We need a torque limiter for the people who build conveyors, packing machines and machine tools. When a product jams, their chains and gearboxes break before the motor trips. The unit sits on the drive shaft and carries the pulley or sprocket. Below its setting it should drive like a solid coupling, with under 0.15 degrees of free turn, the same both ways. Above it, it lets go, the torque falls away quickly, and something moves at least 1.5 mm along the shaft so a limit switch beside the machine can stop the motor. With the jam cleared it should re-engage by itself within 20 degrees of slow turning.

The release torque must be adjustable from 45 to 90 Nm on the machine with ordinary hand tools, and once locked it may not wander by more than 3 Nm. Shafts run at up to 1,500 rpm, indoors, with dust and chips about, under the machine's own guard. The shaft is 30 mm with an 8 mm DIN 6885 key. The unit is clamped between the shaft's shoulder and a 40 mm washer on its free end. Pulleys have a 75 H7 bore and take eight M6 screws on an 85 mm circle. Keep it within 110 mm diameter, 70 mm length and 2 kg. It must not put any thrust of its own on the machine's shaft, and fitters want to inspect the wearing parts once a year without taking the pulley off.

We expect about 1,500 a year. We have CNC lathes and mills, grinding and a press shop, and the usual suppliers around us for castings, forgings, sheet work, gears, plastics, heat treatment, coatings and standard machine parts.

**Design reasoning**

**What the limits ask for**

The torque range of 45 to 90 Nm needs some margin, so I aim for about 40 to 100 Nm. The switch needs 1.5 mm of travel, so I aim for 1.8 mm. Re-engaging within 20 degrees means at least 18 equal positions. The worst loads are release at 100 Nm, the springs' highest thrust while the nut is being set, and a hard pull on the spanner.

**1. Balls in seats, not friction plates or a shear pin**

A shear pin does not re-engage. Friction plates do, but two faces at 40 mm mean radius and a friction of 0.3 need 90,000 / (2 × 0.3 × 40) = 3,750 N. They also hold their torque while slipping: 90 Nm at 157 rad/s is 14 kW of heat. They give the switch no movement either.

Balls held in the hub and pressed into seats in an output flange do all three jobs. They drive, they climb out, and they lift a ring that the switch can see.

**2. Twenty 8 mm balls on a 68 mm circle**

Twenty balls re-engage every 18 degrees. Their pitch is 10.6 mm and each seat mouth is 8.6 mm wide, which leaves 2.0 mm of flat track between seats. Twenty-four balls would leave only 0.3 mm.

At 100 Nm the tangential force is 100 / 0.034 = 2,940 N, or 147 N per ball. At 1,500 rpm a 2.1 g ball is thrown outward with under 2 N, which is small against the 32 N or more of spring force on it when seated.

The ball holes are bored to 8.05 mm. The 0.05 mm of play at 34 mm radius is 0.08 degrees of free turn.

**3. Seats rounded out into the track**

Each seat is a 4.6 mm blind hole with an R2 mouth. The ball touches the rounding at 46 degrees and lifts (4 + 2) × (1 − cos 46°) = 1.8 mm. A sharp-edged hole with the same contact angle would lift it only 4 × (1 − cos 46°) = 1.2 mm, too little for the switch, and the balls would batter the edge.

With greased friction of 0.08, the spring force at release is 0.75 of the tangential force, so 100 Nm needs about 2,200 N. The seat profile is the same on both flanks, so both directions release alike.

**4. Disc springs that weaken as they are pressed**

A coil spring pushes harder as the balls climb. Three nested discs, 91 × 58 × 1 mm with a 2.6 mm free cone, work past the peak of their curve and push less.

- Pressed flat, one disc gives 4Et³h / ((1 − ν²)K₁D²) = 508 N with K₁ = 0.56. Three give 1,520 N, or 69 Nm.
- Pressed 2.1 mm they give about 2,200 N, and pressed 3.1 mm about 860 N. That is 100 and 40 Nm.
- From the 100 Nm setting, half a millimetre of lift leaves about 53 Nm.

The price is that tightening the nut lowers the torque, and the instructions must say so. The discs also turn inside out by up to 9 degrees. The faces on either side therefore fall away at 12 degrees, so the discs always bear on their edges.

**5. The thrust stays inside the unit**

Spring thrust runs through ring, balls, flange, bearing, shim and circlip back into the hub, so none reaches the shaft. A plain thrust face at 35 mm radius with friction of 0.1 would add 2,200 × 0.1 × 0.035 = 7.7 Nm to the release. A 16009 ball bearing avoids that.

Its 75 mm outer ring also stands 4.4 mm out of the flange and serves as the pulley's spigot. The peak thrust of 2,700 N is about a quarter of its static rating, which is also the usual limit for pure thrust on so light a series. It comes only while the nut is being set, but the bearing's maker must confirm it. On the circlip groove's wall it gives 2,700 / 172 mm² = 16 MPa.

**6. A shift ring that covers the balls**

The ring lies on the balls and slides on the hub with 0.1 mm play. Its 100 mm rim is the widest part, so the switch can reach it. A 1.2 mm skirt closes the ball space to within 0.5 mm of the flange, against chips. The skirt's 91.6 mm bore just clears the pulley's screws, which may enter 6 to 15 mm.

**7. A nut that locks wherever it stands**

An M55 × 1.5 nut presses on the springs through a lock washer and a spacer. A third of a turn is 0.5 mm, or about 30 Nm. The washer has 15 slots and two tabs in grooves of the hub.

One tapped hole in the nut would find a slot centre only every 24 degrees, or 6 Nm. Four holes find one every 6 degrees, and the slots are 6 degrees longer than the screw needs, so one hole is always open. An M6 screw through that hole holds the nut within about 8 degrees, or 2 Nm in all.

The spacer lands on a hub shoulder 0.7 mm inward of the 69 Nm setting. The ring still has 0.8 mm free there at full lift.

**Materials and making, at 1,500 a year**

Batches suit CNC turning from bar and tube. Forging dies would not pay.

- **Hub, 42CrMo4:** turned, bored, grooved and broached. Collar and guide are nitrided so the ball holes keep their size, and the thread stays soft. The thread's end needs a relief.
- **Output flange, 31CrMoV9:** turned, with all seats cut in one set-up. The track is nitrided, since a quench would move the seats, then ground and polished.
- **Shift ring, 16MnCr5:** turned and case-hardened except the skirt, with ball face and bore ground. A ball carrying up to 135 N on a flat face gives about 2.8 GPa, so the face must be hard.
- **Disc springs, spring steel:** laser-cut blanks, coned, trimmed and pierced in the press, hardened in a clamp and preset.
- **Spacer, C45:** turned and hardened against the discs' edges.
- **Lock washer, C45:** laser-cut and tumbled.
- **Adjusting nut, C45:** turned, threaded, drilled, tapped and slotted.
- **Bought:** balls, bearing, 45 × 55 × 1 shim ring, DIN 471 circlip, M6 × 12 screw and split washer.

The made parts are blackened and oiled for indoor use.

**Assembly, output end first**

1. Press the bearing into the flange, then both onto the hub up to its shoulder.
2. Fit a shim picked to leave no end play, then the circlip.
3. Turn the thread upward, line up holes and seats, grease, and drop in the balls.
4. Add the shift ring, the three greased discs with cones up, and the spacer with its pilot down.
5. Add the lock washer with tabs in the grooves, then the nut.
6. Run the nut past the springs' peak, set the torque with a torque wrench, and fit the locking screw in an open hole.

**Check against the brief**

- **45 to 90 Nm:** met by calculation, about 40 to 100 Nm. To be tested, because it rests on the grease: friction of 0.12 would raise release by about 16%.
- **Same both ways:** to be tested.
- **Torque falls away quickly:** met by calculation, about half or less is left after 0.5 mm of lift.
- **Free turn under 0.15 degrees:** met within the unit, 0.08 between hub and flange. Any play at the shaft's key comes on top: up to 0.2 degrees with a JS9 keyway and an h9 key. The end clamping must therefore hold the hub still, or the key must be fitted tight.
- **Switch travel 1.5 mm:** met, 1.8 mm. The ring drops back at every seat, so the machine's stop circuit must latch on the first signal. At 1,500 rpm a seat passes every 2 ms, so the switch must be picked for so short a stroke. Whether it catches it is to be tested.
- **Re-engaging within 20 degrees:** met, 18.
- **Setting held within 3 Nm:** met for the locked nut, which can shift it by about 2 Nm, but missed by the sum once the grease ages. Friction of 0.09 instead of 0.08 adds nearly 4%, or over 3 Nm at 90 Nm. Drift from grease and wear is to be tested. No grease can be counted on to hold friction that closely, so the buyer must say how much drift the drives can stand between yearly inspections.
- **Set with hand tools:** met, with a hook spanner and a hex key. The unit has no scale, so the value must be checked with a torque wrench.
- **1,500 rpm:** ball loads are small, under 2 N outward against 32 N or more from the springs when seated. Seat wear while the motor stops is to be tested.
- **Dust and chips:** to be tested. The skirt keeps out coarse chips, but nothing seals the ball space against fine dust. If the grease does not stay clean for a year, a seal must be added between skirt and flange.
- **110 mm, 70 mm, 2 kg:** met, at 100 mm, 63.5 mm over the screw head with the nut at 100 Nm, and about 1.8 kg.
- **Shaft, key and pulley fits:** met, with a 30 H7 bore, an 8 mm keyway, an end face that takes the 40 mm washer, a 75 mm spigot and eight M6 holes on 85 mm.
- **No thrust of its own on the shaft:** met, as the circlip returns all the spring thrust to the hub.
- **Inspection with the pulley on:** met. Nut, washer, spacer, springs, ring and balls come off over the 40 mm end washer. The seats are then seen through the empty ball holes.

**Weak spots still open**

- At the 40 Nm end the discs pass their weakest point and push with about 1,900 N at full lift. Contact pressure at the top of the seats is then an estimated 3.7 GPa, so long ratcheting will wear them. If they don't outlast the motor's stops in the wear test, the discs must be reshaped to push less at full lift.
- A screw put into a covered hole stands proud and lowers the torque. The instructions must have the fitter check that its head sits down.
- Backing the nut out too far passes a peak of about 120 Nm. Nothing on the unit warns of this yet, so the hub needs a mark for the nut's outermost setting.
- The belt's or chain's pull is not in the brief. It must be checked against the bearing for each drive.

The model that follows has no cure for the drift in torque, and its release waits for the buyer's answer on that.

design.py (build123d, millimetres) builds the pieces and their assembly, and ends with product, the parts list, where each made piece names the folder of its shop programs. Its other words: bodies: what moves as one, the first standing still; joins: how the copies of a body hold; joints: a tree, each at 0 in the pose drawn; after: joints that move first; holds_by: the pair that keeps a setting, or hand, or load; flexible: thin and springy; stops: copies that meet at the end of a range; followers: pushed along until they touch; springs: their two ends; order: each copy with the way it comes from, and how far; show: about six seconds of the product at work; comes_out: pulls right out; hosted: borne by the machine named in part_of; part_of: the larger machine; yearly: how many are made in a year; spec: the ratings, loads, sizes and flows of such a product; fills: oil, gas, sand, potting or vacuum in a vessel, not drawn.

FILE: design.py
"""Steel ball torque limiter: 100 mm size, 30 mm keyed bore, 40 to 100 Nm, resets every 18 degrees.

Torque: key, hub, balls, seats, output flange, pulley.
Spring thrust: nut, lock washer, spacer, disc springs, shift ring, balls, flange, bearing, shim, circlip, hub.
"""
import math

from build123d import *


# Heights that end in _Z are counted from the hub's output end.
EDGE = 0.6  # chamfer of the outer rims
BREAK = 0.3  # chamfer of inner edges

# Bearing 16009, shim ring DIN 988 and circlip DIN 471
BEARING_BORE, BEARING_D, BEARING_W, BEARING_Z = 45, 75, 10, 6.6  # the outer ring is the pulley's spigot
BEARING_INNER_D, BEARING_OUTER_BORE = 54, 66  # where the faces of its two rings end
BEARING_TIGHT = 0.01  # k5 on the hub, M6 in the flange; shoulders and spring thrust hold it
SHIM_D, SHIM_T = 55, 1  # picked at assembly to leave no end play
CLIP_T, CLIP_GROOVE_D, CLIP_GROOVE_W = 1.75, 42.5, 1.85  # with the standard's margin of 3.8 mm beyond the groove
CLIP_B, CLIP_LUG, CLIP_LUG_W, CLIP_GAP, CLIP_HOLE = 4.7, 6.7, 5, 5.6, 2.5
SHIM_Z = BEARING_Z - SHIM_T
CLIP_Z = SHIM_Z - CLIP_T  # the wall of the groove that takes the thrust
SHOULDER_Z = BEARING_Z + BEARING_W

# Detent: greased balls in seats that are rounded right out into the track, so that they pass no edge
# Seated, they touch at 46 degrees: release torque = spring force x 34 mm / 0.75 at a friction of 0.08, and it falls as they climb.
BALLS, BALL_D, BALL_CIRCLE, TRACK_Z = 20, 8, 68, 21
BALL_HOLE = 8.05  # bored: room to find the seat, and 0.08 degrees of free turn
SEAT_HOLE, SEAT_R, SEAT_DEPTH = 4.6, 2, 2.5  # the blind floor keeps grease under the ball
BALL_Z = TRACK_Z - SEAT_R + math.sqrt((BALL_D / 2 + SEAT_R) ** 2 - (SEAT_HOLE / 2 + SEAT_R) ** 2)
STROKE = TRACK_Z + BALL_D / 2 - BALL_Z  # 1.8

# Output flange
FLANGE_D, FLANGE_T, FLANGE_Z = 95, 7.5, 11
TRACK_D, TRACK_BORE, FLANGE_FILLET = 78, 57, 0.5
MOUNT_HOLES, MOUNT_CIRCLE = 8, 85  # M6 for the pulley; its screws may go in 6 to 15 mm, between collar and skirt
TRACK_H, POCKET_H = TRACK_Z - FLANGE_Z, SHOULDER_Z - FLANGE_Z
M6, M6_SINK = 6, 7.4

# Disc springs, nested. They work on the falling part of their curve and pass through flat, so tightening the nut lowers the torque.
SPRING_D, SPRING_Z = 91, 34.3
SPRINGS, SPRING_BORE, SPRING_T, SPRING_FREE_CONE = 3, 58, 1, 2.6
PRELOAD = SPRING_FREE_CONE  # as set at the works they lie flat
NUT_TRAVEL = 0.7  # inward to its stop, 0.2 mm past 40 Nm; 0.8 mm is then left at full stroke
FALL = math.tan(math.radians(12))  # of the two faces that they lie between: turned inside out by 9 degrees, they still bear on their edges
STACK_TOP = SPRING_Z + SPRINGS * SPRING_T

# Shift ring
RING_D, RING_H, RIM_H, RECESS_D, SKIRT_D, RING_Z = 100, 20, 8.5, 93, 94, 19
RING_BORE, SKIRT_BORE, RING_FILLET = 57, 91.6, 0.5  # the skirt clears the pulley's screws
FACE_H = BALL_Z + BALL_D / 2 - RING_Z  # the face that lies on the balls
FLOOR_OUT, FLOOR_IN = (SPRING_Z - RING_Z + FALL * (d - SPRING_D) / 2 for d in (RECESS_D, RING_BORE))  # the hollow cone under the springs
BEVEL = (RING_D - SKIRT_D) / 2  # 45 degrees under the rim

# Spacer between the springs and the lock washer; its pilot centres the springs and is the nut's stop
SPACER_D, SPACER_BORE, SPACER_H, PILOT_D, PILOT_H, PILOT_EDGE = 64, 55.2, 12.4, 57.4, 3.3, 0.2
SPACER_Z = STACK_TOP - PILOT_H
NOSE_IN, NOSE_OUT = (PILOT_H + FALL * (d - SPRING_BORE) / 2 for d in (PILOT_D, SPACER_D))  # the cone on the springs

# Lock washer: wherever the nut stands, one of its four holes lies open over a slot
WASHER_T = 2
WASHER_BORE, WASHER_SLOTS, WASHER_SLOT_W, TAB_PLAY = 55.5, 15, 6.6, 0.2
WASHER_Z = SPACER_Z + SPACER_H

# Adjusting nut, for a hook spanner DIN 1810 80-90
NUT_D, NUT_T, NUT_EDGE, NUT_MOUTH = 87, 7, 0.7, 1
SLOTS, SLOT_W, SLOT_DEPTH, SLOT_R, LOCK_CIRCLE = 4, 10, 4.5, 1.25, 73
LOCK_ANGLE = 180 / SLOTS
NUT_Z = WASHER_Z + WASHER_T
WASHER_SLOT_L = math.pi * LOCK_CIRCLE / (SLOTS * WASHER_SLOTS)  # centre to centre: 6 degrees, or 1.6 Nm

# Locking screw ISO 4762 M6x12 on a split washer DIN 7980
HEAD_D, HEAD_H, SOCKET_AF = 10, 6, 5
SCREW_L, SOCKET_DEPTH = 12, 3.3  # the tip passes through the lock washer
SPLIT_D, SPLIT_BORE, SPLIT_T, SPLIT_GAP = 9.9, 6.1, 1.6, 0.3  # holds the head proud of the nut

# Hub
HUB_L = 59  # clamped between the shaft's shoulder and a washer screwed to the shaft's end
BORE, BORE_EDGE = 30, 0.8  # H7
KEY_W, KEY_DEPTH, KEY_ANGLE = 8, 3.3, 35  # keyway DIN 6885, JS9
THREAD_D, PITCH, NOSE_D, NOSE_H = 55, 1.5, 51, 1.2  # M55x1.5, chamfered down to NOSE_D
THREAD_PLAY = 0.08  # each thread is cut so far off its basic size: 6g on the hub, 6H in the nut
GROOVE_W, GROOVE_FLOOR = 8, 24.25  # for the lock washer's tabs
RELIEF_D, RELIEF_W = 52.6, 2.5
SHOULDER_D, COLLAR_D, COLLAR_Z, COLLAR_T, HUB_FILLET = 52, 78.5, 21.5, 5, 0.4
SEAT_FIT_D, GUIDE_D = BEARING_BORE + BEARING_TIGHT, RING_BORE - 0.1
STOP_Z = SPACER_Z - NUT_TRAVEL  # the spacer lands here, so the shift ring always has its stroke
GROOVE_Z = WASHER_Z - NUT_TRAVEL - 0.5  # centre of the grooves' round ends

UP = (Align.CENTER, Align.CENTER, Align.MIN)


def half_section(*corners):
    """The outline of a turned piece, from corners given as (diameter, height)."""
    return Polygon(*[(d / 2, z) for d, z in corners], align=None)


def rims(piece, *places):
    """The circular edges at the given (diameter, height)."""
    circles = piece.edges().filter_by(GeomType.CIRCLE)
    return [e for e in circles if any(math.dist((2 * e.radius, e.arc_center.Z), place) < 1e-3 for place in places)]


def make_hub():
    collar_top = COLLAR_Z + COLLAR_T
    with BuildPart() as hub:
        with BuildSketch(Plane.XZ):
            half_section((BORE, 0), (SEAT_FIT_D, 0), (SEAT_FIT_D, SHOULDER_Z), (SHOULDER_D, SHOULDER_Z), (SHOULDER_D, COLLAR_Z),
                         (COLLAR_D, COLLAR_Z), (COLLAR_D, collar_top), (GUIDE_D, collar_top), (GUIDE_D, STOP_Z), (THREAD_D, STOP_Z),
                         (THREAD_D, HUB_L - NOSE_H), (NOSE_D, HUB_L), (BORE, HUB_L))
            with Locations((CLIP_GROOVE_D / 2, CLIP_Z)):
                Rectangle(BORE, CLIP_GROOVE_W, align=Align.MIN, mode=Mode.SUBTRACT)
            with Locations((RELIEF_D / 2, STOP_Z)):
                Rectangle(BORE, RELIEF_W, align=Align.MIN, mode=Mode.SUBTRACT)
        revolve(axis=Axis.Z)
        chamfer(rims(hub, (BORE, 0), (BORE, HUB_L)), BORE_EDGE)
        chamfer(rims(hub, (SEAT_FIT_D, 0)), EDGE)
        chamfer(rims(hub, (COLLAR_D, COLLAR_Z), (COLLAR_D, collar_top)), BREAK)
        chamfer(rims(hub, (GUIDE_D, STOP_Z)), PILOT_EDGE)
        fillet(rims(hub, (SHOULDER_D, COLLAR_Z), (GUIDE_D, collar_top)), HUB_FILLET)
        with Locations((0, 0, collar_top)), PolarLocations(BALL_CIRCLE / 2, BALLS):
            CounterSinkHole(BALL_HOLE / 2, BALL_HOLE / 2 + BREAK, COLLAR_T, counter_sink_angle=90)
        Box(BORE / 2 + KEY_DEPTH, KEY_W, HUB_L, align=(Align.MIN, Align.CENTER, Align.MIN), mode=Mode.SUBTRACT)
        for side in (1, -1):
            with BuildSketch(Plane.XZ.offset(side * GROOVE_FLOOR)):
                with Locations((0, HUB_L)):
                    SlotCenterToCenter(2 * (HUB_L - GROOVE_Z), GROOVE_W, rotation=90)
            extrude(amount=side * GROOVE_W, mode=Mode.SUBTRACT)
    return hub.part


def make_output_flange():
    pocket_d = BEARING_D - BEARING_TIGHT
    with BuildPart() as flange:
        with BuildSketch(Plane.XZ):
            half_section((pocket_d, 0), (FLANGE_D, 0), (FLANGE_D, FLANGE_T), (TRACK_D, FLANGE_T), (TRACK_D, TRACK_H),
                         (TRACK_BORE, TRACK_H), (TRACK_BORE, POCKET_H), (pocket_d, POCKET_H))
        revolve(axis=Axis.Z)
        chamfer(rims(flange, (FLANGE_D, 0), (FLANGE_D, FLANGE_T), (pocket_d, 0)), EDGE)
        chamfer(rims(flange, (TRACK_D, TRACK_H), (TRACK_BORE, TRACK_H), (TRACK_BORE, POCKET_H)), BREAK)
        fillet(rims(flange, (TRACK_D, FLANGE_T), (pocket_d, POCKET_H)), FLANGE_FILLET)
        with Locations((0, 0, TRACK_H)), PolarLocations(BALL_CIRCLE / 2, BALLS):
            Hole(SEAT_HOLE / 2, SEAT_DEPTH)
        fillet(rims(flange, (SEAT_HOLE, TRACK_H)), SEAT_R)
        with Locations(-Plane.XY), PolarLocations(MOUNT_CIRCLE / 2, MOUNT_HOLES):
            CounterSinkHole(M6 / 2, M6_SINK / 2, FLANGE_T, counter_sink_angle=90)
    return flange.part


def make_shift_ring():
    rim_h = RING_H - RIM_H
    with BuildPart() as ring:
        with BuildSketch(Plane.XZ):
            half_section((SKIRT_BORE, 0), (SKIRT_D, 0), (SKIRT_D, rim_h - BEVEL), (RING_D, rim_h), (RING_D, RING_H), (RECESS_D, RING_H),
                         (RECESS_D, FLOOR_OUT), (RING_BORE, FLOOR_IN), (RING_BORE, FACE_H), (SKIRT_BORE, FACE_H))
        revolve(axis=Axis.Z)
        chamfer(rims(ring, (RING_D, RING_H)), EDGE)
        chamfer(rims(ring, (RECESS_D, RING_H), (RING_BORE, FLOOR_IN), (RING_BORE, FACE_H), (SKIRT_BORE, 0), (SKIRT_D, 0)), BREAK)
        fillet(rims(ring, (RECESS_D, FLOOR_OUT), (SKIRT_BORE, FACE_H)), RING_FILLET)
    return ring.part


def make_disc_spring():
    """Unloaded, as it is made."""
    with BuildPart() as spring:
        with BuildSketch(Plane.XZ):
            half_section((SPRING_D, 0), (SPRING_D, SPRING_T), (SPRING_BORE, SPRING_FREE_CONE + SPRING_T), (SPRING_BORE, SPRING_FREE_CONE))
        revolve(axis=Axis.Z)
    return spring.part


def make_spacer():
    with BuildPart() as spacer:
        with BuildSketch(Plane.XZ):
            half_section((SPACER_BORE, 0), (PILOT_D, 0), (PILOT_D, NOSE_IN), (SPACER_D, NOSE_OUT), (SPACER_D, SPACER_H), (SPACER_BORE, SPACER_H))
        revolve(axis=Axis.Z)
        chamfer(rims(spacer, (SPACER_D, NOSE_OUT), (SPACER_D, SPACER_H), (SPACER_BORE, SPACER_H)), BREAK)
        chamfer(rims(spacer, (SPACER_BORE, 0), (PILOT_D, 0)), PILOT_EDGE)
        fillet(rims(spacer, (PILOT_D, NOSE_IN)), PILOT_EDGE)
    return spacer.part


def make_lock_washer():
    with BuildPart() as washer:
        with BuildSketch():
            Circle(NUT_D / 2)
            Circle(WASHER_BORE / 2, mode=Mode.SUBTRACT)
            with PolarLocations(GROOVE_FLOOR + TAB_PLAY, 2, start_angle=90):
                Rectangle(GROOVE_W / 2, GROOVE_W - 2 * TAB_PLAY, align=(Align.MIN, Align.CENTER))
            with PolarLocations(LOCK_CIRCLE / 2, WASHER_SLOTS, start_angle=LOCK_ANGLE - KEY_ANGLE):
                SlotCenterToCenter(WASHER_SLOT_L, WASHER_SLOT_W, rotation=90, mode=Mode.SUBTRACT)
        extrude(amount=WASHER_T)
    return washer.part


def make_adjusting_nut():
    with BuildPart() as nut:
        Cylinder(NUT_D / 2, NUT_T, align=UP)
        Hole(THREAD_D / 2)
        chamfer(rims(nut, (NUT_D, 0), (NUT_D, NUT_T)), NUT_EDGE)
        chamfer(rims(nut, (THREAD_D, 0), (THREAD_D, NUT_T)), NUT_MOUTH)
        with BuildSketch():
            with PolarLocations(NUT_D / 2, SLOTS):
                RectangleRounded(2 * SLOT_DEPTH, SLOT_W, SLOT_R)
        extrude(amount=NUT_T, mode=Mode.SUBTRACT)
        with Locations((0, 0, NUT_T)), PolarLocations(LOCK_CIRCLE / 2, SLOTS, start_angle=LOCK_ANGLE):
            CounterSinkHole(M6 / 2, M6_SINK / 2, NUT_T, counter_sink_angle=90)
    return nut.part


def make_locking_screw():
    with BuildPart() as screw:
        Cylinder(HEAD_D / 2, HEAD_H, align=UP)
        Cylinder(M6 / 2, SCREW_L, align=(Align.CENTER, Align.CENTER, Align.MAX))
        chamfer(rims(screw, (HEAD_D, HEAD_H), (M6, -SCREW_L)), EDGE)
        with BuildSketch(Plane.XY.offset(HEAD_H)):
            RegularPolygon(SOCKET_AF / 2, 6, major_radius=False)
        extrude(amount=-SOCKET_DEPTH, mode=Mode.SUBTRACT)
    return screw.part


def make_split_washer():
    with BuildPart() as washer:
        Cylinder(SPLIT_D / 2, SPLIT_T, align=UP)
        Hole(SPLIT_BORE / 2)
        with Locations(Location((SPLIT_D / 2, 0, SPLIT_T / 2), (30, 0, 0))):
            Box(SPLIT_D / 2, SPLIT_GAP, 4 * SPLIT_T, mode=Mode.SUBTRACT)
    return washer.part


def make_ball():
    with BuildPart() as ball:
        Sphere(BALL_D / 2)
    return ball.part


def make_bearing_inner_ring():
    with BuildPart() as ring:
        Cylinder(BEARING_INNER_D / 2, BEARING_W, align=UP)
        with Locations((0, 0, BEARING_W / 2)):
            Cylinder(BEARING_OUTER_BORE / 2 - 0.05, 0.66 * BEARING_W)  # balls and cage, behind the seals
        Hole(BEARING_BORE / 2)
        chamfer(rims(ring, (BEARING_BORE, 0), (BEARING_BORE, BEARING_W)), EDGE)
    return ring.part


def make_bearing_outer_ring():
    with BuildPart() as ring:
        Cylinder(BEARING_D / 2, BEARING_W, align=UP)
        chamfer(ring.edges().filter_by(GeomType.CIRCLE), EDGE)
        Hole(BEARING_INNER_D / 2 + 0.05)
        with Locations((0, 0, 0), (0, 0, BEARING_W)):  # the seals lie a little below the faces
            Cylinder(BEARING_OUTER_BORE / 2, 2 * BREAK, mode=Mode.SUBTRACT)
        with Locations((0, 0, BEARING_W / 2)):
            Cylinder(BEARING_OUTER_BORE / 2, 0.7 * BEARING_W, mode=Mode.SUBTRACT)
    return ring.part


def make_shim_ring():
    with BuildPart() as shim:
        Cylinder(SHIM_D / 2, SHIM_T, align=UP)
        Hole(BEARING_BORE / 2 + 0.05)
    return shim.part


def make_circlip():
    inner, across = CLIP_GROOVE_D / 2, (CLIP_GAP + CLIP_LUG_W) / 2
    down = math.sqrt((inner + CLIP_LUG - CLIP_HOLE) ** 2 - across**2)
    with BuildPart() as clip:
        with BuildSketch() as flat:
            with Locations((0, 0.2 * CLIP_B)):
                Circle(inner + 0.8 * CLIP_B)  # off centre: the ring thins toward its lugs
            Rectangle(CLIP_GAP + 2 * CLIP_LUG_W, inner + CLIP_LUG, align=(Align.CENTER, Align.MAX))
            Circle(inner + CLIP_LUG, mode=Mode.INTERSECT)
            Circle(inner, mode=Mode.SUBTRACT)
            Rectangle(CLIP_GAP, 2 * inner, align=(Align.CENTER, Align.MAX), mode=Mode.SUBTRACT)
            fillet(flat.vertices(), EDGE)
            with Locations((-across, -down), (across, -down)):
                Circle(CLIP_HOLE / 2, mode=Mode.SUBTRACT)
        extrude(amount=CLIP_T)
    return clip.part


def level(z, angle=KEY_ANGLE):
    """A place on the axis, turned with the hub unless an angle is given."""
    return Location((0, 0, z), (0, 0, angle))


LOCK_PLACE = level(NUT_Z + NUT_T, LOCK_ANGLE) * Pos(LOCK_CIRCLE / 2, 0, 0)

if __name__ == "__main__":
    ball, spring = make_ball(), make_disc_spring()
    assembly = Compound(children=[
        level(0) * make_hub(),  # Hub-1
        level(FLANGE_Z) * make_output_flange(),  # Output flange-1
        level(BEARING_Z) * make_bearing_inner_ring(),  # Bearing inner ring-1
        level(BEARING_Z) * make_bearing_outer_ring(),  # Bearing outer ring-1
        level(SHIM_Z) * make_shim_ring(),  # Shim ring-1
        level(CLIP_Z) * make_circlip(),  # Circlip-1
        *[level(BALL_Z) * place * ball for place in PolarLocations(BALL_CIRCLE / 2, BALLS)],  # Ball
        level(RING_Z) * make_shift_ring(),  # Shift ring-1
        *[level(SPRING_Z + k * SPRING_T) * spring for k in range(SPRINGS)],  # Disc spring
        level(SPACER_Z) * make_spacer(),  # Spacer-1
        level(WASHER_Z) * make_lock_washer(),  # Lock washer-1
        level(NUT_Z, 0) * make_adjusting_nut(),  # Adjusting nut-1
        LOCK_PLACE * make_split_washer(),  # Split washer-1
        LOCK_PLACE * Pos(0, 0, SPLIT_T) * make_locking_screw(),  # Locking screw-1
    ])

ON_AXIS = {"at": [0, 0, 0], "axis": [0, 0, 1]}
ABOVE, BELOW = {"from": [0, 0, 1], "travel": HUB_L}, {"from": [0, 0, -1], "travel": HUB_L}
BALL_COPIES = [f"Ball-{k + 1}" for k in range(BALLS)]
BEARING = {"bought": "deep groove ball bearing 16009 sealed, 45 x 75 x 10, 16.5 kN", "material": "bearing steel 100Cr6", "finish": "ground steel", "grams": 85}
BLACK = "blackened steel"
NUT_TURN = 360 * NUT_TRAVEL / PITCH
RESET = 360 / BALLS
SCREW_FREE = 4 * 360  # its tip is then clear of the lock washer

product = {
    "name": "Steel ball torque limiter",
    "yearly": 1500,
    "part_of": "conveyor drive",
    "pieces": {
        "Hub": {"folder": "hub", "material": "alloy steel 42CrMo4", "finish": BLACK,
                "threads": [{"male": True, "d": THREAD_D, "pitch": PITCH, "from": [0, 0, STOP_Z + RELIEF_W], "to": [0, 0, HUB_L]}]},
        "Output flange": {"folder": "output_flange", "material": "nitriding steel 31CrMoV9", "finish": BLACK},
        "Shift ring": {"folder": "shift_ring", "material": "case-hardening steel 16MnCr5", "finish": BLACK},
        "Disc spring": {"folder": "disc_spring", "material": "spring steel", "finish": BLACK},  # 51CrV4, pressed soft, hardened in a clamp and preset
        "Spacer": {"folder": "spacer", "material": "steel C45", "finish": BLACK},
        "Lock washer": {"folder": "lock_washer", "material": "steel C45", "finish": BLACK},
        "Adjusting nut": {"folder": "adjusting_nut", "material": "steel C45", "finish": BLACK,
                          "threads": [{"male": False, "d": THREAD_D, "pitch": PITCH, "from": [0, 0, 0], "to": [0, 0, NUT_T]}]},
        "Locking screw": {"bought": f"ISO4762 M6x{SCREW_L}", "finish": BLACK},
        "Split washer": {"bought": "spring lock washer M6, DIN 7980, square section, 6.1 x 9.9 x 1.6", "material": "spring steel", "finish": BLACK, "grams": 0.5},
        "Ball": {"bought": f"BALL {BALL_D}"},
        "Bearing inner ring": BEARING,
        "Bearing outer ring": BEARING,
        "Shim ring": {"bought": "shim ring 45 x 55 x 1, steel, DIN 988", "material": "steel strip, cold rolled", "finish": "steel", "grams": 6},
        "Circlip": {"bought": "shaft circlip DIN 471 45 x 1.75, groove 42.5 x 1.85", "material": "spring steel", "finish": BLACK, "grams": 7.2, "flexible": True},
    },
    "bodies": {
        "machine": [],  # its shaft carries the hub
        "hub": ["Hub-1", "Bearing inner ring-1", "Shim ring-1", "Circlip-1"],
        "flange": ["Output flange-1", "Bearing outer ring-1"],
        "balls": BALL_COPIES,  # each rolls and climbs in a hole of its own
        "ring": ["Shift ring-1"],
        "spacer": ["Spacer-1"],
        "washer": ["Lock washer-1"],
        "nut": ["Adjusting nut-1", "Split washer-1"],  # the split washer comes away with the screw
        "screw": ["Locking screw-1"],
    },
    # The outer ring has a transition fit, and the spring thrust keeps it on its shoulder
    "joins": [["Bearing inner ring-1", "Hub-1", "press"], ["Bearing outer ring-1", "Output flange-1", "press"]],
    "joints": [
        {"name": "drive", "type": "hinge", "on": "machine", "moves": "hub", **ON_AXIS, "hosted": True},
        {"name": "slip", "type": "hinge", "on": "hub", "moves": "flange", **ON_AXIS},
        {"name": "climb", "type": "slide", "on": "hub", "moves": "balls", **ON_AXIS, "range": [0, STROKE]},
        {"name": "trip", "type": "slide", "on": "hub", "moves": "ring", **ON_AXIS, "range": [0, STROKE]},  # it is free to turn as well
        {"name": "setting", "type": "screw", "on": "hub", "moves": "nut", **ON_AXIS, "pitch": PITCH, "range": [-NUT_TURN, 360 * (HUB_L - NUT_Z) / PITCH],
         "comes_out": True, "after": {"lock": SCREW_FREE}, "holds_by": ["Locking screw-1", "Lock washer-1"]},
        # Outward the range ends where the springs are free; with the nut off, washer and spacer slide right off
        {"name": "follow", "type": "slide", "on": "hub", "moves": "washer", **ON_AXIS, "range": [-NUT_TRAVEL, PRELOAD]},
        {"name": "preload", "type": "slide", "on": "hub", "moves": "spacer", **ON_AXIS, "range": [-NUT_TRAVEL, PRELOAD]},
        {"name": "lock", "type": "screw", "on": "nut", "moves": "screw", "at": list(LOCK_PLACE.position), "axis": [0, 0, 1], "pitch": 1,
         "range": [0, 360 * (SCREW_L - 1)], "comes_out": True},
    ],
    "followers": [
        {"joint": "climb", "between": ["Ball-1", "Output flange-1"], "toward": -1},
        {"joint": "trip", "between": ["Shift ring-1", "Ball-1"], "toward": -1},
        {"joint": "follow", "between": ["Lock washer-1", "Adjusting nut-1"], "toward": 1},
        {"joint": "preload", "between": ["Spacer-1", "Lock washer-1"], "toward": 1},
    ],
    "stops": [{"joint": "preload", "at": -NUT_TRAVEL, "between": ["Spacer-1", "Hub-1"]}],
    "springs": [{"copy": f"Disc spring-{k + 1}", "from": ["ring", [0, 0, SPRING_Z]], "to": ["spacer", [0, 0, STACK_TOP]]} for k in range(SPRINGS)],
    # Seats, ball holes, the ring's bore and the discs are greased as they go in, and again once a year
    "fills": [{"in": "Output flange-1", "of": "lithium grease NLGI 2 with MoS2", "litres": 0.003}],
    "order": [
        {"put": ["Hub-1"]},
        {"group": "output", "steps": [{"put": ["Output flange-1"]}, {"put": ["Bearing outer ring-1", "Bearing inner ring-1"], **BELOW}]},
        {"put": ["@output"], **BELOW},
        {"put": ["Shim ring-1"], **BELOW},
        {"put": ["Circlip-1"], **BELOW},
        {"put": BALL_COPIES, **ABOVE},
        *[{"put": [copy], **ABOVE} for copy in ("Shift ring-1", "Disc spring-1", "Disc spring-2", "Disc spring-3", "Spacer-1",
                                                "Lock washer-1", "Adjusting nut-1", "Split washer-1", "Locking screw-1")],
    ],
    "show": [
        {"move": {"drive": 180}, "seconds": 1.3, "steady": True},  # driving: all turns as one
        {"move": {"drive": 180 + RESET / 2, "slip": -RESET / 2}, "seconds": 1.3},  # the output jams: the balls climb and lift the ring
        {"move": {"drive": 180 + 3 * RESET, "slip": -3 * RESET}, "seconds": 1.3, "steady": True},  # it ratchets on and drops home
        {"move": {"lock": SCREW_FREE}, "seconds": 0.7},
        {"move": {"setting": -120}, "seconds": 1},  # the lowest torque is set, five slots on
        {"move": {"lock": 0}, "seconds": 0.7},
    ],
    "spec": {
        "size": [RING_D, RING_D, NUT_Z + NUT_T + SPLIT_T + HEAD_H],
        "grams": 1800,
        "mates": [["Hub-1", "keyed hub 30"], ["Output flange-1", "PCD 85"]],
        "work": [{"drive": "slip", "by": "motor", "out": "trip", "travel": 1.8, "newtons": 2200, "rated": 100000}],
        "loads": [{"joint": "slip", "newton_metres": 100},
                  {"joint": "setting", "newton_metres": 60},  # 250 N on the hook spanner
                  {"on": "Shift ring-1", "newtons": 2700, "way": [0, 0, -1]}],  # the greatest force of the springs
    },
}
